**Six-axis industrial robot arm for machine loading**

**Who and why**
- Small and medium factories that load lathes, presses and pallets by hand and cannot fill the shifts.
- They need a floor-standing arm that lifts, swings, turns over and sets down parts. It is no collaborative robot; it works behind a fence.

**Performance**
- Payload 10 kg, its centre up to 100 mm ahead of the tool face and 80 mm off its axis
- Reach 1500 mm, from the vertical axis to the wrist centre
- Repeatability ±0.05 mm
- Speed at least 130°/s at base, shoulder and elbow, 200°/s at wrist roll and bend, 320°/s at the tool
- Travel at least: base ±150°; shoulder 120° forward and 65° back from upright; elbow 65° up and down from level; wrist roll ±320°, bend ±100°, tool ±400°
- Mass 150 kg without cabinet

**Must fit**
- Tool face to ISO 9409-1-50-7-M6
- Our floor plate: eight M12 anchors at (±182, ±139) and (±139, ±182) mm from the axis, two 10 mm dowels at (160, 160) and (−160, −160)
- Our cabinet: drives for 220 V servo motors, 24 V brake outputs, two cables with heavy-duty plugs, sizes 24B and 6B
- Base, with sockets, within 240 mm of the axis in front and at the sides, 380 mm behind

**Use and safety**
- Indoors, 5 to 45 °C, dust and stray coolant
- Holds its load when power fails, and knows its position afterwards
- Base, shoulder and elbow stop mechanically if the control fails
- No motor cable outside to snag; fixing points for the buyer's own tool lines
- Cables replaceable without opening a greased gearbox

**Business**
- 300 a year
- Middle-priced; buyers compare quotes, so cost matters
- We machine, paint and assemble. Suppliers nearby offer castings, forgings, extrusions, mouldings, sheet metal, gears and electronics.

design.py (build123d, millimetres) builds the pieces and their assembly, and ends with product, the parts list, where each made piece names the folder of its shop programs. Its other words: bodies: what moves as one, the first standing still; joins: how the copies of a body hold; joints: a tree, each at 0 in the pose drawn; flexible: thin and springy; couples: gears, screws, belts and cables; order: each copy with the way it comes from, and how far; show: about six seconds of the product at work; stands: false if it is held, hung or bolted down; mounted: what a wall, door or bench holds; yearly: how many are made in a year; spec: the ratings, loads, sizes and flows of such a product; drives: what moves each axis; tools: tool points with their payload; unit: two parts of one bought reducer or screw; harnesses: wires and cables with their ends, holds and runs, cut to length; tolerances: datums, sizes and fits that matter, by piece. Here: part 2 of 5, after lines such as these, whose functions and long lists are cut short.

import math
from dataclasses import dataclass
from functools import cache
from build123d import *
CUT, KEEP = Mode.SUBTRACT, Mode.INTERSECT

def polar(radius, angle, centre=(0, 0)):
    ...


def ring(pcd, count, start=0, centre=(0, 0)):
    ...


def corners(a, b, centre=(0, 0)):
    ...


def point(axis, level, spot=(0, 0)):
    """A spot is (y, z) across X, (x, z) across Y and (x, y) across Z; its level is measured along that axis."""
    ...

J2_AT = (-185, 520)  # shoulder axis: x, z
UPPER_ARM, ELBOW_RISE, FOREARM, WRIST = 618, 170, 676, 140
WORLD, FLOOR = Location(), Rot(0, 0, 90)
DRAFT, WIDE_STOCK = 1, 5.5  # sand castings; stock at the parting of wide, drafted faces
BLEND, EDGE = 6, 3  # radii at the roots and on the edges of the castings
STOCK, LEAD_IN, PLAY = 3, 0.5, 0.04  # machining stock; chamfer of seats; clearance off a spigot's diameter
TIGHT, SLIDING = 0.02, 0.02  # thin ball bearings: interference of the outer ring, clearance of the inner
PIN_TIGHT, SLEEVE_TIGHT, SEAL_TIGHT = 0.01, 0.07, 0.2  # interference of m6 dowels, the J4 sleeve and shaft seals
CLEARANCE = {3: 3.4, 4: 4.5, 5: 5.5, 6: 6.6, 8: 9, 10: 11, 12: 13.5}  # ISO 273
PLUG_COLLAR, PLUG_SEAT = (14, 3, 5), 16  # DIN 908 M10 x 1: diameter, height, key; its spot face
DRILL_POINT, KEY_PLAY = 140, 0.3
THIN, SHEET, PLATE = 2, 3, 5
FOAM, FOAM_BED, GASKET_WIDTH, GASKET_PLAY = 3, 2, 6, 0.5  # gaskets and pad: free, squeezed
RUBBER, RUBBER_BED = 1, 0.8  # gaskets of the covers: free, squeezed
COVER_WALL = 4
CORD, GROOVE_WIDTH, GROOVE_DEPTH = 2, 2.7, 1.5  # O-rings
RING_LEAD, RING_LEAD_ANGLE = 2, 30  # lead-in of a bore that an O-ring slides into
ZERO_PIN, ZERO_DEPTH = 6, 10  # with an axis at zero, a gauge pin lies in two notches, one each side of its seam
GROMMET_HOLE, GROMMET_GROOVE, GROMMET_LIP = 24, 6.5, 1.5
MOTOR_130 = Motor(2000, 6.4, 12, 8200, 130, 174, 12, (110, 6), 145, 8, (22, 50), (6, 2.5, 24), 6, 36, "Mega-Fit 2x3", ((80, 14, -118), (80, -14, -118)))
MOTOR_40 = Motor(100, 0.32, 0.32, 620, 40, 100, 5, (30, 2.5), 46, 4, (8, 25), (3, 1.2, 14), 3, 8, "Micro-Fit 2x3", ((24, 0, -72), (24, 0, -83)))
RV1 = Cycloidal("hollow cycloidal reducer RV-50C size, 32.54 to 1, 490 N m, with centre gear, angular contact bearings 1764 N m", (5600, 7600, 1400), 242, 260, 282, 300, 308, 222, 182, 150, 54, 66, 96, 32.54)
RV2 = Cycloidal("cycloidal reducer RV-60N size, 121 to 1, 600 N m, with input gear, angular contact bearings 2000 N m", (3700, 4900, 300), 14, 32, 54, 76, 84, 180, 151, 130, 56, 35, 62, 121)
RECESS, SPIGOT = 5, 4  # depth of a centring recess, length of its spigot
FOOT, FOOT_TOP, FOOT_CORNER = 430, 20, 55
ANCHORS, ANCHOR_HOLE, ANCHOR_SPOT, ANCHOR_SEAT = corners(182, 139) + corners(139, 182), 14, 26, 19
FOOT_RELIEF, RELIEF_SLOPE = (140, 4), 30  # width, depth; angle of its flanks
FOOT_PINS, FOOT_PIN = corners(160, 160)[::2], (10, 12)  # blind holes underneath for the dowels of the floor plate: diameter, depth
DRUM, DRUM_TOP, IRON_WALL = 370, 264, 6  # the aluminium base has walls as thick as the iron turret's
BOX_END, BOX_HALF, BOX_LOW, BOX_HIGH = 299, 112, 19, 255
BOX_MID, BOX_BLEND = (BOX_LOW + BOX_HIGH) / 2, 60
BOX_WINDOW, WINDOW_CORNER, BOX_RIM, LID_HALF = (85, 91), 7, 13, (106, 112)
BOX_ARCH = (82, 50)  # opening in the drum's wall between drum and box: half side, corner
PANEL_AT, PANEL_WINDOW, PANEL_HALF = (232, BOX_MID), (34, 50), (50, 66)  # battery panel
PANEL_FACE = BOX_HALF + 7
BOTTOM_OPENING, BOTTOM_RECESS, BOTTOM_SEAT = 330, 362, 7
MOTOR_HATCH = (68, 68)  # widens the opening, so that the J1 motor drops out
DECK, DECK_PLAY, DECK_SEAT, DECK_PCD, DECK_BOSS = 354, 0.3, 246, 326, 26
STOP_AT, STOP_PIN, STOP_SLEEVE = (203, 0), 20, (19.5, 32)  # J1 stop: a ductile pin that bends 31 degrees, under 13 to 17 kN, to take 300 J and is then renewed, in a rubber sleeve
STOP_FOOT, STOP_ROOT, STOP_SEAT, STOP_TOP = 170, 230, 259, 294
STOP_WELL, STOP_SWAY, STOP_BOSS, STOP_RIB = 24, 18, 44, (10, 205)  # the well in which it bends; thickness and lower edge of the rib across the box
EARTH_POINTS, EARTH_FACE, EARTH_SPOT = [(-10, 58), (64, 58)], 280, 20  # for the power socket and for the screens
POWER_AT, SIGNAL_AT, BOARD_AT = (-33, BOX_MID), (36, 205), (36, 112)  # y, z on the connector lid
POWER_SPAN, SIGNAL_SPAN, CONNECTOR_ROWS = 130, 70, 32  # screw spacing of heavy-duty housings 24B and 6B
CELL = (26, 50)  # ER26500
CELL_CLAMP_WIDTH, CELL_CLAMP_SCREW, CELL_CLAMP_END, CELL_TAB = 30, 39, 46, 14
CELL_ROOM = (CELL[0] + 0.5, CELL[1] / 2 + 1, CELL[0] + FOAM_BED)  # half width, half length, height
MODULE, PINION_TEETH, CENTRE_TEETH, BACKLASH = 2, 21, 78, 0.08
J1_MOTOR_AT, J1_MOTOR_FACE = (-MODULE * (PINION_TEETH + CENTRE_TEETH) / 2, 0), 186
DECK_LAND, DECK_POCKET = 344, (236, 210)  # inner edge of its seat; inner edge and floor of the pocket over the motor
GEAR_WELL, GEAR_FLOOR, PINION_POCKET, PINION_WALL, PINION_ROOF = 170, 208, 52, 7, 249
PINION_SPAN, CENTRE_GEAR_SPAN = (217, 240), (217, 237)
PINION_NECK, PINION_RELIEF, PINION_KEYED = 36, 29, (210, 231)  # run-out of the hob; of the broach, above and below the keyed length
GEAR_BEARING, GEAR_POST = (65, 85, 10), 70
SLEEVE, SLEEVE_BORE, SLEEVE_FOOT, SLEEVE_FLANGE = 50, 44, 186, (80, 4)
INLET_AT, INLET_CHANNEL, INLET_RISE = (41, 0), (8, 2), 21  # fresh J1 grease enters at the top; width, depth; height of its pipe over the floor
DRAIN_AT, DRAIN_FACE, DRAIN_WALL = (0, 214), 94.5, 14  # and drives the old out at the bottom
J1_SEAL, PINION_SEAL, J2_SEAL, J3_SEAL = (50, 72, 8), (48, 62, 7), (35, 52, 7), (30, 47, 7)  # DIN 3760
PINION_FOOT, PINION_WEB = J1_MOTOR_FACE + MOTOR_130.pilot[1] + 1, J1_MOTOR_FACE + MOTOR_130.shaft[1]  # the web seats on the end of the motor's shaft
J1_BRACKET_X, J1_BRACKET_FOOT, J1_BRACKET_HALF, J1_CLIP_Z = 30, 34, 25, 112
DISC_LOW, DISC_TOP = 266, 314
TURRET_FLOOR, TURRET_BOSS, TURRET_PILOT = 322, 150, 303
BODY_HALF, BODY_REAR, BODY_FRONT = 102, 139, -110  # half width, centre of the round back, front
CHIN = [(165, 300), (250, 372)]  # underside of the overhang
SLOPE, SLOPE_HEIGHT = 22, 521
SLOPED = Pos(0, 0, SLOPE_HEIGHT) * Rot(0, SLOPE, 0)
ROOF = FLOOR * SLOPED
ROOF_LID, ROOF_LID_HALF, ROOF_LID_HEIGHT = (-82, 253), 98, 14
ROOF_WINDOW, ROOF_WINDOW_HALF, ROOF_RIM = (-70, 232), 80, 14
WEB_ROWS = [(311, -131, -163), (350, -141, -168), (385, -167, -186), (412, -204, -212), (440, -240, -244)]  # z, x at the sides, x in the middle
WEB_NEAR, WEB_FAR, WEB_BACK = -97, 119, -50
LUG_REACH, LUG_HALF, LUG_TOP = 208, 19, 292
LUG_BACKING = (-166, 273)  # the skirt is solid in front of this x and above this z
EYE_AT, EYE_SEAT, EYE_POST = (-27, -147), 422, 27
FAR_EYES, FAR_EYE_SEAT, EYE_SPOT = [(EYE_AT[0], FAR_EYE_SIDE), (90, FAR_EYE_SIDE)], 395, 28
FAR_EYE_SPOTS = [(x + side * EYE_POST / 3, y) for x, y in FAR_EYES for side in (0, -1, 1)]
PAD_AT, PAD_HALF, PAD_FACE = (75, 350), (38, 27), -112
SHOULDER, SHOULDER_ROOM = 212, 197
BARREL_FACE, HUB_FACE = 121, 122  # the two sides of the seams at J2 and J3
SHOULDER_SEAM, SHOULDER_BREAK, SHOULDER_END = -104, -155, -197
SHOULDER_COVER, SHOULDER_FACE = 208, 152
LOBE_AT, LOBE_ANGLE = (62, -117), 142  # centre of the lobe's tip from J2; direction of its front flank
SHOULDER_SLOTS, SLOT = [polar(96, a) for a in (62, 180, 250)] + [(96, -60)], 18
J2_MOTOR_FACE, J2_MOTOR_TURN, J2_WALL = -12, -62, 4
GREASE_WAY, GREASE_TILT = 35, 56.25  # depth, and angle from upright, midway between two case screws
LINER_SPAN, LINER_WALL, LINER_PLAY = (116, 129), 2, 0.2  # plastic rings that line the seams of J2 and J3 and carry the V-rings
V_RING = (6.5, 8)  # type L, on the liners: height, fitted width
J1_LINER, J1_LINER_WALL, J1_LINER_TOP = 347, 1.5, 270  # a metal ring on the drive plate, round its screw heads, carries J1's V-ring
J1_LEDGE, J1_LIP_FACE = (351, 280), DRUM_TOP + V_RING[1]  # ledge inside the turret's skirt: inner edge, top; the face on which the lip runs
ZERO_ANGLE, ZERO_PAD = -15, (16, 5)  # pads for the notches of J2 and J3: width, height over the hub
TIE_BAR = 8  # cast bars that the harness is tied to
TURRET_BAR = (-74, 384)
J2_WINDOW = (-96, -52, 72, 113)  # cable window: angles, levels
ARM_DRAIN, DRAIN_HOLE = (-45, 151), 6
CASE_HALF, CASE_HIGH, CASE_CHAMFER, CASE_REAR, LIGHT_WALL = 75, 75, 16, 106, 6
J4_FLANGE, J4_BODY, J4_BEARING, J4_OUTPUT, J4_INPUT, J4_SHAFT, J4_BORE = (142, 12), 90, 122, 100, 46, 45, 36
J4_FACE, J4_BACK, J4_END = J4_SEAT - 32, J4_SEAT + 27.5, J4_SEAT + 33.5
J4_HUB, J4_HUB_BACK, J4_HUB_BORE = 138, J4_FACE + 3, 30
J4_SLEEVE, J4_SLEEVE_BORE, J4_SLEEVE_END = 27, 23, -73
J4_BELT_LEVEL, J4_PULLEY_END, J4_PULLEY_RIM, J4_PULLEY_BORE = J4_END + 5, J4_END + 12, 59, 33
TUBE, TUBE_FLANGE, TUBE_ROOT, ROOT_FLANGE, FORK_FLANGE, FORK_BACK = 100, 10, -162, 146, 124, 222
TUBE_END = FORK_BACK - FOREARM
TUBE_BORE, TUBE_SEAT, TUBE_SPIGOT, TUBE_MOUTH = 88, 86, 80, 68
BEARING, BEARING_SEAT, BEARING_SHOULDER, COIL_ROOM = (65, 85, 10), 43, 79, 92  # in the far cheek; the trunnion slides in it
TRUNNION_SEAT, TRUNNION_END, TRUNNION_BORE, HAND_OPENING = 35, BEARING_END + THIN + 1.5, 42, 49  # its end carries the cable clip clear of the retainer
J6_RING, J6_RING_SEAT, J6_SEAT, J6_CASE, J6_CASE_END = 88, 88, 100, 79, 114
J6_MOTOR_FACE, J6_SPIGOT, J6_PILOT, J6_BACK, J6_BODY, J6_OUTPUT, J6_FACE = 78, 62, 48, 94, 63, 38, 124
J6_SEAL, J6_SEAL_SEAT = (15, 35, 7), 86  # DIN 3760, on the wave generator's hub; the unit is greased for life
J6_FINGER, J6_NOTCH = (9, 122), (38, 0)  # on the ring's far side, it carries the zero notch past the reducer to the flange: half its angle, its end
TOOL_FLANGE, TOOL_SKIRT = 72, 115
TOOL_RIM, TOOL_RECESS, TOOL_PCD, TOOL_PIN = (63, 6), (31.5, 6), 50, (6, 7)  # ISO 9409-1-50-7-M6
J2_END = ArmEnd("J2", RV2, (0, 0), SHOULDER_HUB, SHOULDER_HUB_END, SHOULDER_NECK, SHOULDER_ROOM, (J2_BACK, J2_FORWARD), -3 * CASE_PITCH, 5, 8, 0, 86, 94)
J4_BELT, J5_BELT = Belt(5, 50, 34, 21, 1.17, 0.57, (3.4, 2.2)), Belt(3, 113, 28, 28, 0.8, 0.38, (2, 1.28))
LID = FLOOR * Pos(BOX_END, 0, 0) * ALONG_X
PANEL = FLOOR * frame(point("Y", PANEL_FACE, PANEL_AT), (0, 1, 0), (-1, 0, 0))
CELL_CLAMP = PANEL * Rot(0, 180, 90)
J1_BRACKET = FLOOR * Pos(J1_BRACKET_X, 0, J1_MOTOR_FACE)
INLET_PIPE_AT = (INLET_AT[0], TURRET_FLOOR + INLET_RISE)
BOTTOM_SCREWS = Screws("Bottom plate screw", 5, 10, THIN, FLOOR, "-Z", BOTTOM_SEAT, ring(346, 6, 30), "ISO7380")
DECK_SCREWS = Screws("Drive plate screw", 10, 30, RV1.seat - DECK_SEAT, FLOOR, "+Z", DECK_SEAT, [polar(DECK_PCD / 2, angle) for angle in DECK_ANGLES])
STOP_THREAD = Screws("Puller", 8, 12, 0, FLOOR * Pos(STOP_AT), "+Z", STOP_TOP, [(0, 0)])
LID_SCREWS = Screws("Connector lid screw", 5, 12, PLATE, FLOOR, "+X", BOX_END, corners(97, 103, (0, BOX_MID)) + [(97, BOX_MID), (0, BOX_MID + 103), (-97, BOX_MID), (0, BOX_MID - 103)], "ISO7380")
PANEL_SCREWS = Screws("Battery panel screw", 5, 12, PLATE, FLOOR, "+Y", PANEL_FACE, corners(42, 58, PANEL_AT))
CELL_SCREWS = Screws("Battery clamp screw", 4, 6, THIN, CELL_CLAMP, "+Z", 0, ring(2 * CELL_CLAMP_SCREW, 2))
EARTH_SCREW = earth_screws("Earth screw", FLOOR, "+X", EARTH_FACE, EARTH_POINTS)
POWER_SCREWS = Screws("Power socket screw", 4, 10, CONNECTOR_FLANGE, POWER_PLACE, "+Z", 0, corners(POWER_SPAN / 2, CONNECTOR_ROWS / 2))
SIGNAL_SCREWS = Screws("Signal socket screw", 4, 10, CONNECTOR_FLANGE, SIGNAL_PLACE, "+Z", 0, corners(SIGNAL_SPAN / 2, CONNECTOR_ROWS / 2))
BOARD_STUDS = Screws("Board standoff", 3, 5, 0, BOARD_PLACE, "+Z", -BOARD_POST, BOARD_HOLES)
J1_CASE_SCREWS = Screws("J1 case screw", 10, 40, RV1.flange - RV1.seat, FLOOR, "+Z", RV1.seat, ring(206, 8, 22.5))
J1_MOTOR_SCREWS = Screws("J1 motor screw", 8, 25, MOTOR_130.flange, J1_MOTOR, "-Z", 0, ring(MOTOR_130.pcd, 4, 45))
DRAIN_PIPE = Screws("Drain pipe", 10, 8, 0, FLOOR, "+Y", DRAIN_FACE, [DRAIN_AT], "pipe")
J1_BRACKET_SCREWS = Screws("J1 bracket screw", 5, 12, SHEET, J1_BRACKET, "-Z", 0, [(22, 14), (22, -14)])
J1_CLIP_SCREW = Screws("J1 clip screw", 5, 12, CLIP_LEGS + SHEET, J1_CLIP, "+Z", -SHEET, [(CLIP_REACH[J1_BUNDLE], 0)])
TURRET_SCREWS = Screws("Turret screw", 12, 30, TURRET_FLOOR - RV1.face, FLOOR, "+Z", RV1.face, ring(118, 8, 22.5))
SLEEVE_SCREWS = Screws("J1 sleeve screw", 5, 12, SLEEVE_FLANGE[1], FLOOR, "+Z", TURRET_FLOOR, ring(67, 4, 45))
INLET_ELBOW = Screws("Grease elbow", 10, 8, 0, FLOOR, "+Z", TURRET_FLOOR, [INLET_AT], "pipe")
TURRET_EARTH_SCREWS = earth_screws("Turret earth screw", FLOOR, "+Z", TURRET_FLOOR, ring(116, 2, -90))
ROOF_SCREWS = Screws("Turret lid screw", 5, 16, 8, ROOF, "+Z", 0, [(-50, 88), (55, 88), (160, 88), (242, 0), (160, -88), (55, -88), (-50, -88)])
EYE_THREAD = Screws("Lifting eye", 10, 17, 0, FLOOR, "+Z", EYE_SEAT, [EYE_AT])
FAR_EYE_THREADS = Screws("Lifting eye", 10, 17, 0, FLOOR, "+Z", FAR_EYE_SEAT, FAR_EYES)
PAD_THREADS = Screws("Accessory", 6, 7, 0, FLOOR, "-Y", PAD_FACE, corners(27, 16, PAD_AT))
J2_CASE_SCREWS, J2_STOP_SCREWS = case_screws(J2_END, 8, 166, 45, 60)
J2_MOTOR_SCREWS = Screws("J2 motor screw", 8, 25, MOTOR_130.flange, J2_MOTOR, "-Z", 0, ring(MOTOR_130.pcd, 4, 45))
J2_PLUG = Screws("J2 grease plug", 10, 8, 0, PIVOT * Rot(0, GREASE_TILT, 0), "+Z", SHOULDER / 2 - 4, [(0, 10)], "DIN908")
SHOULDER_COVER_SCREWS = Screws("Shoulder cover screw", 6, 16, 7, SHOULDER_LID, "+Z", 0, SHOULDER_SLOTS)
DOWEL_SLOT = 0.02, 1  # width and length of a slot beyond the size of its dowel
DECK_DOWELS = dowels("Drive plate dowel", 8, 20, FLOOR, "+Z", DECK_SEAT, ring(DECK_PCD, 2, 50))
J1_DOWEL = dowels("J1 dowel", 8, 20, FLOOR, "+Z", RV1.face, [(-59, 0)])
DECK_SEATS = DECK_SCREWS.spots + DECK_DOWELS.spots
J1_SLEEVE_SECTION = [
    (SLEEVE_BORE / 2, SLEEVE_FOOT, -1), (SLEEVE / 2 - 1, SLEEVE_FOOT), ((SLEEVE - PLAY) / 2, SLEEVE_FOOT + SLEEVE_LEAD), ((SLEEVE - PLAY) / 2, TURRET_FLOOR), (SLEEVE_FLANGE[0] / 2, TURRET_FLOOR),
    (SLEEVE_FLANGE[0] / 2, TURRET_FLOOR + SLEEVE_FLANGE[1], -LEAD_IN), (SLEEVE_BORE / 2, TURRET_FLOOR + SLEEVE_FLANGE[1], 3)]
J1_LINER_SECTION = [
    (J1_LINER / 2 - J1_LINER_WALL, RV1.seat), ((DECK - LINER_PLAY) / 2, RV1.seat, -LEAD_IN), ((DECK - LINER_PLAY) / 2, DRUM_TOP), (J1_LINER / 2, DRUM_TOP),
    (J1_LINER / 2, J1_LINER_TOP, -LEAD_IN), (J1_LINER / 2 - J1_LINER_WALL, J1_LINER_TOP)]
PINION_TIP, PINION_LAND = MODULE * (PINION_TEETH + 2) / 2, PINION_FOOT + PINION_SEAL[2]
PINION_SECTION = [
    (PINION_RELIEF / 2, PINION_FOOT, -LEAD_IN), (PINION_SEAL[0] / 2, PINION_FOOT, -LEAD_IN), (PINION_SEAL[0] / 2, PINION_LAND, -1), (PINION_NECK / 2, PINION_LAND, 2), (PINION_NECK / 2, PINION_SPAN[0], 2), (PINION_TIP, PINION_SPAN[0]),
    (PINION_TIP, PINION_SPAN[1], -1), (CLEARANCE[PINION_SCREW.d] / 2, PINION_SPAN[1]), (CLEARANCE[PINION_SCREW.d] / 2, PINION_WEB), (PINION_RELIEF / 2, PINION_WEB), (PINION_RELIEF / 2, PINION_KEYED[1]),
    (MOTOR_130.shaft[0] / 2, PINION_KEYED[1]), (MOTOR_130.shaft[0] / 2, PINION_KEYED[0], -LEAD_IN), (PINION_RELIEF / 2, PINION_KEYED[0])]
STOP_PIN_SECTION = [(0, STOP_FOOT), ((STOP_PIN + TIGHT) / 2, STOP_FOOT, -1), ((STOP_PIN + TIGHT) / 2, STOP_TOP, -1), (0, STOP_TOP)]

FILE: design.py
J4_SLEEVE_SECTION = [
    (J4_SLEEVE_BORE / 2, TUBE_ROOT - SPIGOT - 3, 2), (18, TUBE_ROOT - SPIGOT - 3, -LEAD_IN), (18, TUBE_ROOT - SPIGOT), ((J4_HUB_BORE + SLEEVE_TIGHT) / 2, TUBE_ROOT - SPIGOT), ((J4_HUB_BORE + SLEEVE_TIGHT) / 2, J4_FACE - 3),
    (J4_SLEEVE / 2, J4_FACE), (J4_SLEEVE / 2, J4_SLEEVE_END, -LEAD_IN), (J4_SLEEVE_BORE / 2, J4_SLEEVE_END, -LEAD_IN)]
J4_PULLEY_TIP = round(J4_BELT.radius(J4_BELT.driven) - J4_BELT.land, 2)
J4_PULLEY_SECTION = [
    (J4_PULLEY_BORE / 2, J4_END), (J4_INPUT / 2, J4_END), (J4_INPUT / 2, J4_END - 3, -LEAD_IN), (J4_PULLEY_RIM / 2, J4_END - 3), (J4_PULLEY_RIM / 2, J4_END - 1),
    (J4_PULLEY_TIP, J4_END - 1), (J4_PULLEY_TIP, J4_PULLEY_END, -LEAD_IN), (J4_PULLEY_BORE / 2, J4_PULLEY_END)]
TUBE_SECTION = [
    (TUBE_MOUTH / 2, TUBE_END - SPIGOT, -1), ((TUBE_SPIGOT - PLAY) / 2, TUBE_END - SPIGOT, -LEAD_IN), ((TUBE_SPIGOT - PLAY) / 2, TUBE_END), (FORK_FLANGE / 2, TUBE_END, -LEAD_IN), (FORK_FLANGE / 2, TUBE_END + TUBE_FLANGE),
    (TUBE / 2, TUBE_END + TUBE_FLANGE, 2), (TUBE / 2, TUBE_ROOT - TUBE_FLANGE, 2), (ROOT_FLANGE / 2, TUBE_ROOT - TUBE_FLANGE), (ROOT_FLANGE / 2, TUBE_ROOT, -LEAD_IN), (TUBE_SEAT / 2, TUBE_ROOT, -LEAD_IN),
    (TUBE_SEAT / 2, TUBE_ROOT - RECESS), (TUBE_SEAT / 2 - STOCK, TUBE_ROOT - RECESS)]
TUBE_CORED = [(TUBE_SEAT / 2 - STOCK, TUBE_ROOT - 10), (TUBE_BORE / 2, TUBE_ROOT - 24), (TUBE_BORE / 2, TUBE_END + 18), (TUBE_MOUTH / 2, TUBE_END + 6)]
TRUNNION_SECTION = [
    (TRUNNION_BORE / 2, TRUNNION_SEAT, -1), ((BEARING[0] - SLIDING) / 2, TRUNNION_SEAT, -LEAD_IN), ((BEARING[0] - SLIDING) / 2, TRUNNION_END, -LEAD_IN), (TRUNNION_BORE / 2, TRUNNION_END, 2)]
J6_RING_SECTION = [
    (MOTOR_40.pilot[0] / 2, J6_MOTOR_FACE, -LEAD_IN), ((J6_SPIGOT - PLAY) / 2, J6_MOTOR_FACE, -LEAD_IN), ((J6_SPIGOT - PLAY) / 2, J6_RING_SEAT), (J6_RING / 2, J6_RING_SEAT, -LEAD_IN), (J6_RING / 2, J6_FINGER[1], -LEAD_IN),
    ((J6_CASE + 1) / 2, J6_FINGER[1], -LEAD_IN), ((J6_CASE + 1) / 2, J6_SEAT), (J6_PILOT / 2 + GROOVE_WIDTH, J6_SEAT), (J6_PILOT / 2 + GROOVE_WIDTH, J6_SEAT - GROOVE_DEPTH), (J6_PILOT / 2, J6_SEAT - GROOVE_DEPTH),
    (J6_PILOT / 2, J6_BACK - 1), (J6_SEAL[1] / 2, J6_BACK - 1, -LEAD_IN), (J6_SEAL[1] / 2, J6_SEAL_SEAT), (MOTOR_40.pilot[0] / 2, J6_SEAL_SEAT)]
TOOL_FLANGE_SECTION = [
    (4, J6_FACE), (J6_OUTPUT / 2, J6_FACE), (J6_OUTPUT / 2, J6_FACE - 2, -LEAD_IN), (J6_BODY / 2 + 1, J6_FACE - 2), (J6_BODY / 2 + 1, TOOL_SKIRT, -LEAD_IN), (TOOL_FLANGE / 2, TOOL_SKIRT, -LEAD_IN), (TOOL_FLANGE / 2, WRIST - TOOL_RIM[1], -1),
    (TOOL_RIM[0] / 2, WRIST - TOOL_RIM[1]), (TOOL_RIM[0] / 2, WRIST, -LEAD_IN), (TOOL_RECESS[0] / 2, WRIST, -LEAD_IN), (TOOL_RECESS[0] / 2, WRIST - TOOL_RECESS[1]), (4, WRIST - TOOL_RECESS[1])]


# ======== Sketches and features that the pieces share

PLANES = {"X": Plane.YZ, "Y": Plane.XZ, "Z": Plane.XY}


def outline(points):
    """A polygon; a third number rounds that corner, or chamfers it if negative."""
    with BuildSketch() as sketch:
        Polygon(*[p[:2] for p in points], align=None)
        for x, y, size in (p for p in points if len(p) > 2 and p[2]):
            corner = sketch.vertices().sort_by_distance((x, y, 0))[0]
            if size > 0:
                fillet(corner, size)
            else:
                chamfer(corner, -size)
    return sketch.sketch


def rect(a0, a1, b0, b1, corner=0):
    return outline([(a0, b0, corner), (a1, b0, corner), (a1, b1, corner), (a0, b1, corner)])


def pad(half, corner=0, centre=(0, 0)):
    return outline([(*p, corner) for p in corners(*half, centre)])


def window(half, centre=(0, 0), wider=0):
    """A window of the rear box, or the outline that lies so much wider round it."""
    return pad((half[0] + wider, half[1] + wider), WINDOW_CORNER + wider, centre)


def discs(d, *spots):
    with BuildSketch() as sketch:
        with Locations(*(spots or [(0, 0)])):
            Circle(d / 2)
    return sketch.sketch


def slot(width, start, end):
    with BuildSketch() as sketch:
        SlotCenterPoint(((start[0] + end[0]) / 2, (start[1] + end[1]) / 2), end, width)
    return sketch.sketch


def sector(inner, outer, start, end):
    with BuildSketch() as sketch:
        with BuildLine():
            for radius in (inner, outer):
                CenterArc((0, 0), radius, start, end - start)
            for angle in (start, end):
                Line(polar(inner, angle), polar(outer, angle))
        make_face()
    return sketch.sketch


def flared(half, root, radius, top=None):
    """The section of a wall that stands on a floor, with a blend at each side."""
    side = [(half + 1.5 * radius, root - 2), (half + 1.5 * radius, root - 0.5), (half, root, radius), (half - 0.5, top or root + 2 * radius)]
    return outline(side + [(-a, *rest) for a, *rest in side[::-1]])


def zero_pad(end, centre=(0, 0)):
    return Pos(centre) * Rot(0, 0, ZERO_ANGLE) * rect(end.hub / 2 - LIGHT_WALL - 1, end.hub / 2 + ZERO_PAD[1], -ZERO_PAD[0] / 2, ZERO_PAD[0] / 2, 2)


def laid(sketch, axis, level):
    return Pos(point(axis, level)) * PLANES[axis].location * sketch


def prism(sketch, axis, start, end, mode=Mode.ADD):
    extrude(laid(sketch, axis, start), amount=abs(end - start), dir=point(axis, math.copysign(1, end - start)), mode=mode)


def drafted(sketch, axis, *ends, parting=0, angle=DRAFT, mode=Mode.ADD):
    """Extrudes from the parting plane to one end or to both, narrowing by the draft."""
    with BuildPart() as halves:
        for end in ends:
            face = laid(sketch, axis, parting).face()
            extrude(face if face.normal_at().dot(point(axis, end - parting)) > 0 else -face, amount=abs(end - parting), taper=angle)
    add(halves.part, mode=mode)


def turned(section, axis="Z", centre=(0, 0), mode=Mode.ADD):
    """Revolves a section of (radius, level) about an axis."""
    origin, along = point(axis, 0, centre), point(axis, 1)
    radial = point(axis, 0, (0, -1) if axis == "X" else (1, 0))
    revolve(Plane(origin, x_dir=radial, z_dir=radial.cross(along)) * outline(section), Axis(origin, along), mode=mode)


def rod(d, axis, start, end, centre=(0, 0), mode=Mode.ADD):
    prism(discs(d, centre), axis, start, end, mode)


def tie_bar(ends):
    way = Vector(ends[1]) - Vector(ends[0])
    extrude(Plane(ends[0], z_dir=way) * discs(TIE_BAR), amount=way.length, mode=CUT)


def seat(d, axis, mouth, floor, centre=(0, 0)):
    """A fitted bore with its lead-in."""
    turned([(0, mouth), (d / 2 + LEAD_IN, mouth), (d / 2, mouth + math.copysign(LEAD_IN, floor - mouth)), (d / 2, floor), (0, floor)], axis, centre, CUT)


def sealed_seat(d, axis, mouth, floor, centre=(0, 0)):
    """A fitted bore that an O-ring slides into."""
    flare = RING_LEAD * math.tan(math.radians(RING_LEAD_ANGLE))
    turned([(0, mouth), (d / 2 + flare, mouth), (d / 2, mouth + math.copysign(RING_LEAD, floor - mouth)), (d / 2, floor), (0, floor)], axis, centre, CUT)


def recessed_seat(d, axis, mouth, floor, centre=(0, 0)):
    """A fitted bore with a recess at its mouth, in which a flange squeezes an O-ring."""
    step = mouth + math.copysign(GROOVE_DEPTH, floor - mouth)
    rod(d + 2 * GROOVE_WIDTH, axis, mouth, step, centre, CUT)
    rod(d, axis, step, floor, centre, CUT)


def stacked(*layers, smooth=False, mode=Mode.ADD):
    """Lofts through (sketch, z) layers."""
    loft([laid(sketch, "Z", z).face() for sketch, z in layers], ruled=not smooth, mode=mode)


def holes(section, places):
    with BuildPart() as tool:
        turned(section)
    add([place * tool.part for place in places], mode=CUT)


def drill_point(d):
    return d / 2 / math.tan(math.radians(DRILL_POINT / 2))


def tapped(screws, piece=FLOOR, through=None):
    """The threads for a pattern of screws, in a piece that lies at that place: blind, or through a wall of that thickness."""
    r, core = screws.d / 2, (screws.d - screws.pitch) / 2
    floor = [(r, -through), (0, -through)] if through else [(r, -screws.thread), (core, -screws.thread), (core, -screws.drilled), (0, -screws.drilled - drill_point(2 * core))]
    holes([(0, 0), (r, 0), *floor], screws.mouths(piece))


def cleared(screws, piece=FLOOR, counterbore=None):
    """Their clearance holes, with a counterbore (diameter, height) above the grip."""
    r = CLEARANCE[screws.d] / 2
    top = [(counterbore[0] / 2, screws.grip), (counterbore[0] / 2, screws.grip + counterbore[1]), (0, screws.grip + counterbore[1])] if counterbore else [(0, screws.grip)]
    holes([(0, 0), (r, 0), (r, screws.grip), *top], screws.mouths(piece))


def reamed_section(d, mouth, floor):
    r, on = (d - 0.2) / 2, math.copysign(1, floor - mouth)
    return [(0, mouth), (d / 2, mouth), (d / 2, floor), (r, floor), (r, floor + on), (0, floor + on * (1 + drill_point(2 * r)))]


def reamed(d, axis, mouth, floor, centre):
    turned(reamed_section(d, mouth, floor), axis, centre, CUT)


def dowelled(pins, piece=FLOOR):
    """The reamed holes that a pattern of dowels is pressed into."""
    holes(reamed_section(pins.d, 0, -pins.grip - 1), pins.mouths(piece))


def dowel_slot(pins, centre=(0, 0), cutter=0):
    """Beside a pilot or a first dowel, a dowel stands in a radial slot and sets only the angle."""
    x, y = spot = pins.spots[-1]
    return slot(pins.d + DOWEL_SLOT[0] - cutter, *ring(DOWEL_SLOT[1], 2, math.degrees(math.atan2(y - centre[1], x - centre[0])), spot))


def slotted(pins, centre=(0, 0), through=None):
    depth = through or pins.grip + 1
    prism(dowel_slot(pins, centre), pins.axis[1], pins.level, pins.level + (depth if pins.axis[0] == "+" else -depth), CUT)


def zero_notch(axis, seam, end, spot):
    rod(ZERO_PIN, axis, seam, end, spot, CUT)


def keyed_bore(d, key):
    with BuildSketch() as sketch:
        Circle(d / 2)
        Rectangle(d / 2 + key[1] + KEY_PLAY, key[0], align=(Align.MIN, Align.CENTER))
    return sketch.sketch


def gear(module, teeth, turn=0):
    """An involute spur gear of 20 degrees, with a tooth at the angle turn."""
    pitch = module * teeth / 2
    base, root, tip = pitch * math.cos(math.radians(20)), pitch - 1.25 * module, pitch + module

    def half(r):
        roll = math.acos(min(base / r, 1))
        return math.degrees((math.pi * module / 2 - BACKLASH) / (2 * pitch) + math.tan(math.radians(20)) - math.radians(20) - math.tan(roll) + roll)

    radii = [max(base, root), pitch, tip]
    with BuildSketch() as sketch:
        with BuildLine():
            for k in range(teeth):
                a = turn + 360 * k / teeth
                for side in (-1, 1):
                    ThreePointArc(*[polar(r, a + side * half(r)) for r in radii])
                    if base > root:
                        Line(polar(root, a + side * half(root)), polar(base, a + side * half(base)))
                RadiusArc(polar(tip, a - half(tip)), polar(tip, a + half(tip)), -tip)
                Line(polar(root, a + half(root)), polar(root, a + 360 / teeth - half(root)))
        make_face()
    return sketch.sketch


# ======== Base


def stop_well(width):
    return slot(width, (STOP_AT[0], -STOP_SWAY), (STOP_AT[0], STOP_SWAY))


@cache
def base_outside():
    """The casting as it leaves the sand, parted on y = 0."""
    rise = math.tan(math.radians(DRAFT))
    half, r = FOOT / 2, DRUM / 2
    with BuildPart() as base:
        prism(outline([(half + 2, 0), (half - 2, half, FOOT_CORNER), (2 - half, half, FOOT_CORNER), (-half - 2, 0)]), "Z", -8, 30)
        prism(outline([(-half - 1, -8), (half + 1, -8), (half + 1, FOOT_TOP), (0, FOOT_TOP + half * rise), (-half - 1, FOOT_TOP)]), "X", -FOOT, FOOT, KEEP)
        fillet([e for e in base.edges() if e.center().Z > FOOT_TOP - 1 and e.center().Y > 1], EDGE)
        mirror(about=Plane.XZ)
        turned([(0, -8), (r + 14, -8), (r + 14, FOOT_TOP - 2), (r, FOOT_TOP + 5, 14), (r, DRUM_TOP + 8), (0, DRUM_TOP + 8)])
        crown = BOX_HALF * rise
        prism(outline([(0, BOX_LOW - crown), (BOX_HALF, BOX_LOW, 6), (BOX_HALF, BOX_HIGH, 6), (0, BOX_HIGH + crown), (-BOX_HALF, BOX_HIGH, 6), (-BOX_HALF, BOX_LOW, 6)]), "X", 100, BOX_END + 8)
        side = [polar(r - 1, 52), (math.sqrt(r**2 - BOX_HALF**2) + 4, BOX_HALF, BOX_BLEND), (r + 5, BOX_HALF - 1)]
        prism(outline(side + [(x, -y, *rest) for x, y, *rest in side[::-1]]), "Z", 10, BOX_HIGH - 5)  # blends into the drum
        with BuildPart():  # and into the foot
            prism(flared(BOX_HALF, FOOT_TOP + 1.5, 2 * BLEND), "X", 100, half)
            drafted(rect(0, half - EDGE, 0, BOX_MID), "Y", -half, half, mode=KEEP)
        drafted(rect(r - 5, STOP_AT[0] + STOP_BOSS / 2, BOX_HIGH - 4, STOP_SEAT), "Y", -STOP_SWAY - STOP_BOSS / 2, STOP_SWAY + STOP_BOSS / 2)
        drafted(pad((PANEL_HALF[0] + 2, PANEL_HALF[1] + 2), 8, PANEL_AT), "Y", PANEL_FACE + STOCK, parting=BOX_HALF - 1, angle=5)
        drafted(rect(-FOOT, BOX_END + STOCK + 1, -WIDE_STOCK, DRUM_TOP + WIDE_STOCK), "Y", -half - 5, half + 5, mode=KEEP)
    return base.part


@cache
def base_core():
    room, ledge = DRUM / 2 - IRON_WALL, DECK / 2 - STOCK - 0.5
    with BuildPart() as core:
        prism(pad((BOX_HALF - IRON_WALL, BOX_HIGH - BOX_MID - IRON_WALL + 1), 6, (0, BOX_MID)), "X", 120, BOX_END - BOX_RIM)
        rod(DRUM + 2, "Z", 0, DRUM_TOP, mode=CUT)  # the drum's wall runs on across the box, and braces it against the stop pin's load
        prism(pad((BOX_ARCH[0],) * 2, BOX_ARCH[1], (0, BOX_MID)), "X", 120, DRUM / 2 + IRON_WALL)
        turned([(0, -10), (BOTTOM_OPENING / 2, -10), (BOTTOM_OPENING / 2, FOOT_TOP + 1), (room, FOOT_TOP + 3, 6), (room, DECK_SEAT - 18), (ledge, DECK_SEAT - 8), (ledge, DRUM_TOP + 10), (0, DRUM_TOP + 10)])
        prism(window(BOX_WINDOW, (0, BOX_MID)), "X", BOX_END - BOX_RIM, BOX_END + 10)
        prism(window(PANEL_WINDOW, PANEL_AT), "Y", 0, PANEL_FACE + 10)
        prism(pad(MOTOR_HATCH, -14, J1_MOTOR_AT), "Z", -9, FOOT_TOP + 10)
        for x, y in DECK_SEATS:
            prism(slot(DECK_BOSS, (x, y), (1.15 * x, 1.15 * y)), "Z", DECK_SEAT - 26, DECK_SEAT + STOCK, CUT)
        rod(STOP_BOSS, "Z", STOP_FOOT - 10, STOP_SEAT, STOP_AT, CUT)
        prism(stop_well(STOP_WELL + 2 * IRON_WALL), "Z", STOP_ROOT - IRON_WALL, STOP_SEAT, CUT)
        prism(pad((STOP_RIB[0] / 2, BOX_HALF), 0, STOP_AT), "Z", STOP_RIB[1], STOP_SEAT, CUT)
        for y, z in EARTH_POINTS:
            prism(slot(18, (y, z), (y, BOX_LOW)), "X", EARTH_FACE - 18, EARTH_FACE + STOCK + 3, CUT)
    return core.part


def make_base():
    with BuildPart() as base:
        add(base_outside())
        add(base_core(), mode=CUT)
        prism(pad((FOOT, FOOT)), "Z", -10, 0, CUT)
        half, ramp = FOOT_RELIEF[0] / 2, FOOT_RELIEF[1] / math.tan(math.radians(RELIEF_SLOPE))
        for axis in "XY":
            prism(outline([(half + ramp, 0), (half, FOOT_RELIEF[1]), (-half, FOOT_RELIEF[1]), (-half - ramp, 0)]), axis, -FOOT, FOOT, CUT)
        rod(BOTTOM_RECESS, "Z", 0, BOTTOM_SEAT, mode=CUT)
        rod(DRUM + 10, "Z", DRUM_TOP, DRUM_TOP + 10, mode=CUT)
        seat(DECK, "Z", DRUM_TOP, DECK_SEAT)
        prism(stop_well(STOP_WELL), "Z", STOP_ROOT, STOP_TOP, CUT)
        reamed(STOP_PIN, "Z", STOP_ROOT, STOP_FOOT, STOP_AT)
        for spot in FOOT_PINS:
            reamed(FOOT_PIN[0], "Z", 0, FOOT_PIN[1], spot)
        dowelled(DECK_DOWELS)
        zero_notch("Z", DRUM_TOP, DRUM_TOP - ZERO_DEPTH, (0, DRUM / 2))
        rod(GROMMET_HOLE, "Y", DECK / 2, DRUM, DRAIN_AT, CUT)
        prism(pad((FOOT, FOOT)), "X", -FOOT / 2, BOX_END, KEEP)
        prism(pad((60, 75), 0, PANEL_AT), "Y", PANEL_FACE, PANEL_FACE + 10, CUT)
        prism(window(BOX_WINDOW, (0, BOX_MID), GASKET_WIDTH + GASKET_PLAY), "X", BOX_END - FOAM_BED, BOX_END, CUT)  # rebates for the gaskets
        prism(window(PANEL_WINDOW, PANEL_AT, GASKET_WIDTH + GASKET_PLAY), "Y", PANEL_FACE - FOAM_BED, PANEL_FACE, CUT)
        prism(discs(ANCHOR_HOLE, *ANCHORS), "Z", 0, ANCHOR_SEAT, CUT)
        prism(discs(ANCHOR_SPOT, *ANCHORS), "Z", ANCHOR_SEAT, ANCHOR_SEAT + 10, CUT)
        prism(discs(EARTH_SPOT, *EARTH_POINTS), "X", EARTH_FACE, BOX_END, CUT)
        for screws in (BOTTOM_SCREWS, DECK_SCREWS, LID_SCREWS, PANEL_SCREWS, EARTH_SCREW):
            tapped(screws)
    return base.part


@cache
def drive_plate_outside():
    low, under, top = J1_MOTOR_FACE - STOCK, DECK_SEAT - STOCK, RV1.seat + STOCK
    with BuildPart() as plate:
        turned([(0, low), (GEAR_WELL / 2 + 8, low), (GEAR_WELL / 2 + 10, 232, 4), (116, 232, 4), (117, under), (DECK / 2 + STOCK + 0.5, under), (DECK / 2 + STOCK, top), (0, top)])
        drafted(pad((MOTOR_130.side / 2 + 1,) * 2, 24, J1_MOTOR_AT), "Z", low, parting=under)
    return plate.part


@cache
def drive_plate_core():
    post, top = CENTRE_GEAR_SPAN[0] + GEAR_BEARING[2], RV1.seat + STOCK + 1
    with BuildPart() as core:
        prism(pad((MOTOR_130.side / 2 - 8,) * 2, 15, J1_MOTOR_AT), "Z", DECK_POCKET[1], top)
        rod(DECK_POCKET[0], "Z", DECK_POCKET[1], top, mode=CUT)
        rod(PINION_POCKET + 2 * PINION_WALL, "Z", DECK_POCKET[1], top, J1_MOTOR_AT, CUT)
        turned([(0, J1_MOTOR_FACE + 6), (SLEEVE / 2 - STOCK, J1_MOTOR_FACE + 6, 3), (SLEEVE / 2 - STOCK, post), (GEAR_POST / 2 + 0.5, post), (GEAR_POST / 2 + 1.5, GEAR_FLOOR, 3), (GEAR_WELL / 2, GEAR_FLOOR, 4), (GEAR_WELL / 2 + 2, top), (0, top)])
    return core.part


def make_drive_plate():
    with BuildPart() as plate:
        add(drive_plate_outside())
        add(drive_plate_core(), mode=CUT)
        turned([(0, J1_MOTOR_FACE), (DECK_LAND / 2, J1_MOTOR_FACE), (DECK_LAND / 2, DECK_SEAT), ((DECK - DECK_PLAY) / 2, DECK_SEAT), ((DECK - DECK_PLAY) / 2, RV1.seat), (0, RV1.seat)], mode=KEEP)
        for x, y in DECK_SEATS:  # seats on the base's bosses
            prism(slot(DECK_BOSS + 4, (x, y), (1.15 * x, 1.15 * y)), "Z", DECK_SEAT - STOCK, DECK_SEAT, CUT)
        sealed_seat(RV1.pilot, "Z", RV1.seat, RV1.back - 1)
        recessed_seat(MOTOR_130.pilot[0], "Z", J1_MOTOR_FACE, PINION_FOOT, J1_MOTOR_AT)
        seat(PINION_SEAL[1], "Z", PINION_FOOT, PINION_LAND, J1_MOTOR_AT)
        rod(PINION_POCKET, "Z", J1_MOTOR_FACE, PINION_ROOF, J1_MOTOR_AT, CUT)
        seat(J1_SEAL[1], "Z", J1_MOTOR_FACE, J1_MOTOR_FACE + J1_SEAL[2] + 1)
        rod(SLEEVE + 2, "Z", J1_MOTOR_FACE, RV1.back, mode=CUT)
        low, r, top = CENTRE_GEAR_SPAN[0], (GEAR_BEARING[0] - SLIDING) / 2, CENTRE_GEAR_SPAN[0] + GEAR_BEARING[2]
        turned([(r - LEAD_IN, top), (r, top - LEAD_IN), (r, low), (GEAR_POST / 2 + 5, low), (GEAR_POST / 2 + 5, top)], mode=CUT)  # seat of the centre gear's bearing
        cleared(DECK_SCREWS)
        for screws in (J1_CASE_SCREWS, J1_MOTOR_SCREWS, J1_BRACKET_SCREWS):
            tapped(screws)
        tapped(DRAIN_PIPE, through=DRAIN_WALL)
        rod(DECK_DOWELS.d, "Z", DECK_SEAT, RV1.seat, DECK_DOWELS.spots[0], CUT)
        slotted(DECK_DOWELS, through=DECK_SCREWS.grip)
    return plate.part


def make_j1_pinion():
    with BuildPart() as pinion:
        turned(PINION_SECTION)
        prism(discs(PINION_POCKET) - gear(MODULE, PINION_TEETH), "Z", PINION_SPAN[0] - 2, PINION_SPAN[1], CUT)  # hobbed with backlash for the quench in place of ground flanks
        prism(keyed_bore(MOTOR_130.shaft[0], MOTOR_130.key), "Z", *PINION_KEYED, CUT)
    return pinion.part


def make_j1_cable_sleeve():
    with BuildPart() as sleeve:
        turned(J1_SLEEVE_SECTION)
        cleared(SLEEVE_SCREWS)
        rod(PLUG_SEAT, "Z", TURRET_FLOOR, TURRET_FLOOR + SLEEVE_FLANGE[1], INLET_AT, CUT)
    return sleeve.part

def make_j1_cable_bracket():
    low = J1_CLIP_Z - 10 - J1_MOTOR_FACE
    with BuildPart() as bracket:
        prism(outline([(0, 0, 2 * SHEET), (J1_BRACKET_FOOT, 0), (J1_BRACKET_FOOT, -SHEET), (SHEET, -SHEET, SHEET), (SHEET, low), (0, low)]), "Y", -J1_BRACKET_HALF, J1_BRACKET_HALF)
        cleared(J1_BRACKET_SCREWS, J1_BRACKET)
        cleared(J1_CLIP_SCREW, J1_BRACKET)
    return bracket.part


def make_j1_stop_pin():
    with BuildPart() as pin:
        turned(STOP_PIN_SECTION)
        tapped(STOP_THREAD, STOP_THREAD.place)
    return pin.part


def make_j1_liner():
    with BuildPart() as liner:
        turned(J1_LINER_SECTION)
    return liner.part


def make_bottom_plate():
    with BuildPart() as plate:
        rod(BOTTOM_RECESS - 2, "Z", 0, THIN)
        rod(DRAIN_HOLE, "Z", 0, THIN, mode=CUT)
        cleared(BOTTOM_SCREWS, FLOOR * Pos(0, 0, BOTTOM_SEAT - THIN))
    return plate.part


def make_connector_lid():
    with BuildPart() as lid:
        prism(pad(LID_HALF, 6, (0, BOX_MID)), "Z", 0, PLATE)
        prism(pad((17.5, POWER_SPAN / 2 - 9), 2, POWER_AT), "Z", 0, PLATE, CUT)  # cut-out for a 24B housing
        prism(pad((SIGNAL_SPAN / 2 - 9, 17.5), 2, SIGNAL_AT), "Z", 0, PLATE, CUT)  # and for a 6B
        cleared(LID_SCREWS, LID)
        for screws in (POWER_SCREWS, SIGNAL_SCREWS, BOARD_STUDS):
            tapped(screws, LID, PLATE)
    return lid.part


def foam_gasket(half, centre=(0, 0)):
    """Drawn free: the lid, down on the casting, squeezes it into its rebate."""
    with BuildPart() as gasket:
        prism(window(half, centre, GASKET_WIDTH), "Z", -FOAM, 0)
        prism(window(half, centre), "Z", -FOAM, 0, CUT)
    return gasket.part


def make_connector_lid_gasket():
    return foam_gasket(BOX_WINDOW, (0, BOX_MID))


def make_battery_panel():
    with BuildPart() as panel:
        prism(pad(PANEL_HALF, 6), "Z", 0, PLATE)
        cleared(PANEL_SCREWS, PANEL)
        tapped(CELL_SCREWS, PANEL, PLATE)
    return panel.part


def make_battery_panel_gasket():
    return foam_gasket(PANEL_WINDOW)


def make_battery_clamp():
    side, end, top = CELL_ROOM
    half = [(side, top, THIN), (side, 0, 2 * THIN), (CELL_CLAMP_END, 0), (CELL_CLAMP_END, THIN), (side + THIN, THIN, THIN), (side + THIN, top + THIN, 2 * THIN)]
    with BuildPart() as clamp:
        prism(outline(half + [(-x, *rest) for x, *rest in half[::-1]]), "Y", -CELL_CLAMP_WIDTH / 2, CELL_CLAMP_WIDTH / 2)
        tab = [(end, top, THIN), (end, top - CELL_TAB), (end + THIN, top - CELL_TAB), (end + THIN, top + THIN, 2 * THIN)]
        prism(outline(tab + [(-y, *rest) for y, *rest in tab[::-1]]), "X", -CELL_CLAMP_WIDTH / 2, CELL_CLAMP_WIDTH / 2)
        cleared(CELL_SCREWS, CELL_CLAMP)
    return clamp.part


def make_battery_pad():
    with BuildPart() as foam:
        prism(pad((CELL[0] - 2, CELL[1] / 2 - 2), 3), "Z", 0, FOAM)
    return foam.part


# ======== Turret


def lobed(d):
    """The shoulder cover's outline: a circle with a lobe over the motor's plugs."""
    tip = d / 2 - LOBE_AT[0]
    flank = polar(tip, LOBE_ANGLE + 90, LOBE_AT)
    along = -(flank[0] * math.cos(math.radians(LOBE_ANGLE)) + flank[1] * math.sin(math.radians(LOBE_ANGLE)))
    waist = polar(along - math.sqrt(along**2 - math.hypot(*flank) ** 2 + d * d / 4), LOBE_ANGLE, flank)
    with BuildSketch() as sketch:
        with BuildLine():
            ThreePointArc((d / 2, 0), (0, d / 2), waist)
            Line(waist, flank)
            ThreePointArc(flank, polar(tip, -60, LOBE_AT), polar(tip, 0, LOBE_AT))
            Line(polar(tip, 0, LOBE_AT), (d / 2, 0))
        make_face()
        fillet(sketch.vertices().sort_by_distance((*waist, 0))[0], 60)
    return sketch.sketch


def round_back(front, back, half, corner):
    with BuildSketch() as sketch:
        with BuildLine():
            Polyline((back - half, half), (front, half), (front, -half), (back - half, -half))
            ThreePointArc((back - half, -half), (back, 0), (back - half, half))
        make_face()
        fillet(sketch.vertices().group_by(Axis.X)[0], corner)
    return sketch.sketch


def web_plan(side, middle, wall=0):
    with BuildSketch() as plan:
        with BuildLine():
            ThreePointArc((side + wall, -WEB_FAR - 1), (middle + wall, 0), (side + wall, WEB_FAR + 1))
            Polyline((side + wall, WEB_FAR + 1), (0, WEB_FAR + 1), (0, -WEB_FAR - 1), (side + wall, -WEB_FAR - 1))
        make_face()
    return plan.sketch


def turret_web(wall=0):
    """The breast that sweeps forward from the disc to the shoulder barrel, or the room inside it."""
    layers = [(web_plan(side, middle, wall), z + wall / 2) for z, side, middle in WEB_ROWS]
    with BuildPart() as web:
        stacked(*layers, smooth=True)
        drafted(rect(-300, WEB_BACK - wall, 300 + 2.5 * wall, WEB_ROWS[-1][0] - 1 - wall), "Y", WEB_NEAR + wall, WEB_FAR - wall, mode=KEEP)
    return web.part


def roof_height(x, below=0):
    return SLOPE_HEIGHT - x * math.tan(math.radians(SLOPE)) - below / math.cos(math.radians(SLOPE))


def barrel(d, near, far):
    """The section of a barrel that is widest at the parting, y = 0."""
    rise = math.tan(math.radians(DRAFT))
    return [(0, near), (d / 2 + near * rise, near), (d / 2, 0), (d / 2 - far * rise, far), (0, far)]


def eye_post(x, y, wider=0):
    side, post = math.copysign(1, y), EYE_POST / 2 + wider
    return outline([(x - post - 1.5, 90 * side), (x - post, y + post * side, post - 1), (x + post, y + post * side, post - 1), (x + post + 1.5, 90 * side)])


def turret_blends():
    """Where the body, the breast and the eye post stand on the disc, and the pad on the body."""
    root = DISC_TOP + 2
    flank = [(BODY_HALF + 2 * BLEND, root - 3), (BODY_HALF, root + 2, BLEND), (BODY_HALF - 0.5, root + 2 * BLEND)]
    with BuildPart() as blends:
        prism(outline(flank + [(-y, *rest) for y, *rest in flank[::-1]]), "X", BODY_FRONT, BODY_REAR + 3)
        drafted(rect(BODY_FRONT + 1, BODY_REAR + 2, DISC_LOW, EYE_SEAT), "Y", -DRUM / 2, DRUM / 2, mode=KEEP)
        stacked((eye_post(*EYE_AT, BLEND + 1), root - 2), (eye_post(*EYE_AT, BLEND / 3), root + 2), (eye_post(*EYE_AT, -0.5), root + 3 + BLEND))
        with BuildPart():
            stacked(*[(web_plan(*WEB_ROWS[0][1:], wall), DISC_TOP + rise) for wall, rise in ((-BLEND - 2, 0), (-EDGE, EDGE), (0, 2 * BLEND))])
            drafted(rect(-DRUM, BODY_FRONT, DISC_LOW, EYE_SEAT), "Y", WEB_NEAR, WEB_FAR - 2 * BLEND, mode=KEEP)
        drafted(pad([half + EDGE + 1 for half in PAD_HALF], 8, PAD_AT), "Y", -BODY_HALF - EDGE - 1, parting=1 - BODY_HALF, angle=45)
    return blends.part


@cache
def turret_outside():
    """The casting as it leaves the sand, parted on y = 0."""
    r, back = DRUM / 2, CHIN[1][0]
    with BuildPart() as turret:
        prism(round_back(BODY_FRONT - 20, BODY_REAR + BODY_HALF, BODY_HALF, 5), "Z", 290, 600)
        drafted(outline([(BODY_FRONT, CHIN[0][1]), *CHIN, (back, roof_height(back, -STOCK - 1)), (BODY_FRONT, roof_height(BODY_FRONT, -STOCK - 1))]), "Y", -BODY_HALF - 1, BODY_HALF + 1, mode=KEEP)
        turned([(0, DISC_LOW - 8), (r, DISC_LOW - 8), (r, DISC_TOP, 6), (0, DISC_TOP + 8)])
        add([turret_web(), turret_blends()])
        drafted(rect(BODY_FRONT - 16, BODY_FRONT + 4, WEB_ROWS[-1][0] - 6, WEB_ROWS[-1][0] + 14), "Y", WEB_NEAR, BODY_HALF - 1)  # closes the crevice under the barrel
        turned(barrel(SHOULDER, SHOULDER_SEAM - STOCK, BARREL_FACE + STOCK), "Y", J2_AT)
        drafted(Pos(J2_AT) * lobed(SHOULDER_COVER - 1), "Y", SHOULDER_SEAM - STOCK, parting=WEB_NEAR + 8)
        with BuildPart():
            prism(Rot(0, 0, 90) * flared(LUG_HALF, r - 2.5, BLEND, LUG_REACH + 1), "Z", DISC_LOW - 8, DISC_TOP)
            drafted(rect(-LUG_REACH, 10 - r, DISC_LOW - 8, LUG_TOP, EDGE), "Y", -2 * LUG_HALF, 2 * LUG_HALF, mode=KEEP)
        prism(eye_post(*EYE_AT), "Z", DISC_TOP - 4, EYE_SEAT + 10)
        prism(outline([(-BODY_HALF, EYE_SEAT + STOCK + 1), (-r, EYE_SEAT + STOCK - 1), (-r, EYE_SEAT + 20), (-BODY_HALF, EYE_SEAT + 20)]), "X", EYE_AT[0] - EYE_POST, EYE_AT[0] + EYE_POST, CUT)
        with BuildPart():
            for spot in FAR_EYES:
                prism(eye_post(*spot), "Z", DISC_TOP - 4, FAR_EYE_SEAT + 10)
            drafted(rect(-r, r, DISC_LOW, FAR_EYE_SEAT + WIDE_STOCK), "Y", r, mode=KEEP)
        drafted(zero_pad(J2_END, J2_AT), "Y", BARREL_FACE + STOCK, parting=BODY_HALF - 1)
        drafted(pad(PAD_HALF, 4, PAD_AT), "Y", PAD_FACE - STOCK, parting=1 - BODY_HALF, angle=3)
        drafted(rect(-400, 400, DISC_LOW - WIDE_STOCK, 700), "Y", -r - 5, r + 5, mode=KEEP)
    return turret.part


@cache
def turret_core():
    skirt, half, back = DRUM / 2 - IRON_WALL, BODY_HALF - IRON_WALL, CHIN[1][0]
    motor_wall, seat_wall = J2_MOTOR_FACE - STOCK, RV2.seat + STOCK
    with BuildPart() as core:
        prism(round_back(BODY_FRONT + IRON_WALL, BODY_REAR + half, half, 6), "Z", DISC_TOP + 2, 600)
        prism(outline([(-200, 300), (CHIN[0][0] - 12, 300), (back, CHIN[1][1] + 10), (back, roof_height(back, ROOF_RIM)), (-200, roof_height(-200, ROOF_RIM))]), "Y", -BODY_HALF, BODY_HALF, KEEP)
        extrude(SLOPED * Pos(0, 0, -ROOF_RIM - 5) * round_back(*ROOF_WINDOW, ROOF_WINDOW_HALF, 20), amount=ROOF_RIM + 15)
        add(turret_web(IRON_WALL))
        rod(SHOULDER - 2, "Y", SHOULDER_SEAM, BARREL_FACE, J2_AT, CUT)
        turned([(0, 300), (TURRET_BOSS / 2 + 20, 300), (TURRET_BOSS / 2 - 3, TURRET_FLOOR + STOCK), (0, TURRET_FLOOR + STOCK)], mode=CUT)
        prism(Pos(J2_AT) * lobed(SHOULDER_ROOM - 3), "Y", SHOULDER_SEAM - 10, WEB_NEAR + 10)
        r = SHOULDER_ROOM / 2
        for edge, near in ((rect(r - 6, r + 8, -50, -26), -half), (rect(-20, 0, -r - 8, 6 - r), WEB_NEAR + 5)):  # squares off the barrel's wall at the lobe
            prism(Pos(J2_AT) * edge, "Y", near, WEB_NEAR + 10)
        turned([(0, SHOULDER_SEAM - 10), (r, SHOULDER_SEAM - 10), (r, motor_wall, 4), (18, motor_wall), (18, J2_WALL), (56, J2_WALL, 4), (62, RV2.back - 3), (RV2.pilot / 2 - STOCK, RV2.back - 3), (RV2.pilot / 2 - STOCK, seat_wall),
                (r, seat_wall, 4), (r, BARREL_FACE + 10), (0, BARREL_FACE + 10)], "Y", J2_AT)
        with BuildSketch(mode=Mode.PRIVATE) as pockets:  # between the motor's bosses
            Circle(r)
            Circle(MOTOR_130.pilot[0] / 2 + 9, mode=CUT)
            with PolarLocations(0, 2, J2_MOTOR_TURN + 45, 180):
                Rectangle(SHOULDER, 20, mode=CUT)
            fillet(pockets.vertices(), 5)
        prism(Pos(J2_AT) * pockets.sketch, "Y", motor_wall - 5, J2_WALL - 2)
        start, end, near, far = J2_WINDOW
        prism(outline([J2_AT, polar(r, start, J2_AT), polar(r + 9, start + 1, J2_AT), polar(r + 18, -72, J2_AT), polar(r + 12, end - 6, J2_AT), polar(r, end, J2_AT)]), "Y", near, far - 1)
        turned([(0, DISC_LOW - 12), (J1_LEDGE[0] / 2, DISC_LOW - 12), (J1_LEDGE[0] / 2, J1_LEDGE[1]), (skirt, J1_LEDGE[1] + 4), (skirt, DISC_TOP - IRON_WALL, 6), (92, DISC_TOP - IRON_WALL + 2), (86, TURRET_PILOT), (SLEEVE / 2 - STOCK, TURRET_PILOT), (SLEEVE / 2 - STOCK, 340), (0, 340)])
        for x, z in SHOULDER_SLOTS:
            prism(Pos(J2_AT) * slot(15, (x, z), (1.1 * x, 1.1 * z)), "Y", SHOULDER_SEAM - 12, SHOULDER_SEAM + 18, CUT)
        prism(rect(-DRUM, LUG_BACKING[0], -BODY_HALF, BODY_HALF), "Z", LUG_BACKING[1], DISC_TOP, CUT)
        rod(TIE_BAR, "Y", -BODY_HALF, WEB_FAR, TURRET_BAR, CUT)
    return core.part


def make_turret():
    with BuildPart() as turret:
        add(turret_outside())
        add(turret_core(), mode=CUT)
        prism(pad((DRUM, DRUM)), "Z", DISC_LOW - 10, DISC_LOW, CUT)
        rod(J1_LINER + 2 * V_RING[0] + 2, "Z", DISC_LOW, J1_LIP_FACE, mode=CUT)  # the J1 V-ring's lip runs on this floor
        seat(RV1.output, "Z", TURRET_PILOT, RV1.face)
        rod(TURRET_BOSS + 2, "Z", TURRET_FLOOR, TURRET_FLOOR + 10, mode=CUT)
        rod(SLEEVE, "Z", RV1.face, TURRET_FLOOR, mode=CUT)
        rod(SLEEVE + 2 * GROOVE_WIDTH, "Z", TURRET_FLOOR - GROOVE_DEPTH, TURRET_FLOOR, mode=CUT)  # the sleeve's O-ring
        prism(slot(INLET_CHANNEL[0], (0, 0), INLET_AT), "Z", RV1.face, RV1.face + INLET_CHANNEL[1], CUT)
        tapped(INLET_ELBOW, through=TURRET_SCREWS.grip)
        rod(GROMMET_HOLE, "Y", BODY_HALF - 2 * IRON_WALL, BARREL_FACE, INLET_PIPE_AT, CUT)
        prism(discs(EYE_SPOT, *FAR_EYE_SPOTS), "Z", FAR_EYE_SEAT, FAR_EYE_SEAT + 10, CUT)
        prism(rect(EYE_AT[0] - 20, EYE_AT[0] + 20, -DRUM, -BODY_HALF - 8), "Z", EYE_SEAT, EYE_SEAT + 10, CUT)
        extrude(SLOPED * rect(ROOF_LID[0] - 2, DRUM, -DRUM, DRUM), amount=10, mode=CUT)
        prism(rect(-DRUM, -60, 340, 700), "Y", SHOULDER_SEAM - 10, SHOULDER_SEAM, CUT)
        prism(pad((45, 29), 0, PAD_AT), "Y", PAD_FACE - 10, PAD_FACE, CUT)
        rod(SHOULDER + 20, "Y", BARREL_FACE, BARREL_FACE + 10, J2_AT, CUT)
        rod(RV2.outside + 2, "Y", RV2.seat, RV2.seat + 10, J2_AT, CUT)
        sealed_seat(RV2.pilot, "Y", RV2.seat, RV2.back - 1, J2_AT)
        seat(J2_SEAL[1], "Y", J2_WALL, J2_WALL - J2_SEAL[2], J2_AT)
        rod(RV2.input + 7, "Y", J2_MOTOR_FACE, J2_WALL, J2_AT, CUT)
        rod(MOTOR_130.pcd + 24, "Y", J2_MOTOR_FACE - 10, J2_MOTOR_FACE, J2_AT, CUT)
        recessed_seat(MOTOR_130.pilot[0], "Y", J2_MOTOR_FACE, J2_MOTOR_FACE + MOTOR_130.pilot[1] + 0.5, J2_AT)
        seat(J2_END.liner_seat, "Y", BARREL_FACE, LINER_SPAN[0], J2_AT)
        zero_notch("Z", DISC_LOW, DISC_LOW + ZERO_DEPTH, (0, DRUM / 2))
        zero_notch("Y", BARREL_FACE, BARREL_FACE - ZERO_DEPTH, J2_END.notch(J2_AT))
        slotted(J1_DOWEL, through=TURRET_SCREWS.grip)
        cleared(TURRET_SCREWS)
        for screws in (SLEEVE_SCREWS, TURRET_EARTH_SCREWS, ROOF_SCREWS, EYE_THREAD, FAR_EYE_THREADS, PAD_THREADS, J2_CASE_SCREWS, J2_STOP_SCREWS, J2_MOTOR_SCREWS, SHOULDER_COVER_SCREWS):
            tapped(screws)
        holes([(0, 10), (PLUG_SEAT / 2, 10), (PLUG_SEAT / 2, 0), (5, 0), (5, -J2_PLUG.thread), (4.5, -J2_PLUG.thread), (4.5, -GREASE_WAY), (0, -GREASE_WAY - drill_point(9))], J2_PLUG.mouths())
    return turret.part


@cache
def turret_lid_outside():
    with BuildPart() as lid:
        drafted(round_back(*ROOF_LID, ROOF_LID_HALF, 28), "Z", ROOF_LID_HEIGHT, parting=-STOCK, angle=3)
        fillet(lid.faces().sort_by(Axis.Z)[-1].edges(), 4)
    return lid.part


@cache
def turret_lid_core():
    with BuildPart() as core:
        prism(round_back(ROOF_LID[0] + 7, ROOF_LID[1] - 7, ROOF_LID_HALF - 7, 21), "Z", -STOCK, ROOF_LID_HEIGHT - COVER_WALL)
        fillet(core.faces().sort_by(Axis.Z)[-1].edges(), 3)
        prism(discs(18, *ROOF_SCREWS.spots), "Z", -STOCK, ROOF_LID_HEIGHT, CUT)
    return core.part


def faced_cover(outside, core, screws, place, recess=None):
    """A cast shell, faced at its rim for a gasket. The screws sit in counterbores, or in recesses that open to the side."""
    with BuildPart() as cover:
        add(outside)
        add(core, mode=CUT)
        split(bisect_by=Plane.XY.offset(RUBBER_BED))
        cleared(screws, place, None if recess else (screws.counterbore, 100))
        for x, y in screws.spots if recess else ():
            prism(slot(recess, (x, y), (1.3 * x, 1.3 * y)), "Z", screws.grip, 100, CUT)
    return cover.part


def cover_gasket(outside, inside, screws):
    """Drawn free: the cover's screws squeeze it by a fifth."""
    with BuildPart() as gasket:
        prism(outside, "Z", 0, RUBBER)
        prism(inside - discs(CLEARANCE[screws.d] + GASKET_WIDTH, *screws.spots), "Z", 0, RUBBER, CUT)
        cleared(screws, screws.place)
    return gasket.part


def flat_cover(half, screws):
    with BuildPart() as cover:
        prism(pad(half, 5), "Z", RUBBER_BED, RUBBER_BED + THIN)
        cleared(screws, screws.place)
    return cover.part


def make_turret_lid():
    return faced_cover(turret_lid_outside(), turret_lid_core(), ROOF_SCREWS, ROOF)


def make_turret_lid_gasket():
    return cover_gasket(round_back(ROOF_LID[0] + 1, ROOF_LID[1] - 1, ROOF_LID_HALF - 1, 27), round_back(*ROOF_WINDOW, ROOF_WINDOW_HALF, 20), ROOF_SCREWS)


@cache
def shoulder_cover_outside():
    with BuildPart() as cover:
        stacked((lobed(SHOULDER_COVER), -STOCK), (lobed(SHOULDER_COVER - 3), SHOULDER_SEAM - SHOULDER_BREAK), (lobed(SHOULDER_FACE), SHOULDER_SEAM - SHOULDER_END))
        fillet(cover.faces().sort_by(Axis.Z)[-1].edges(), BLEND)
    return cover.part
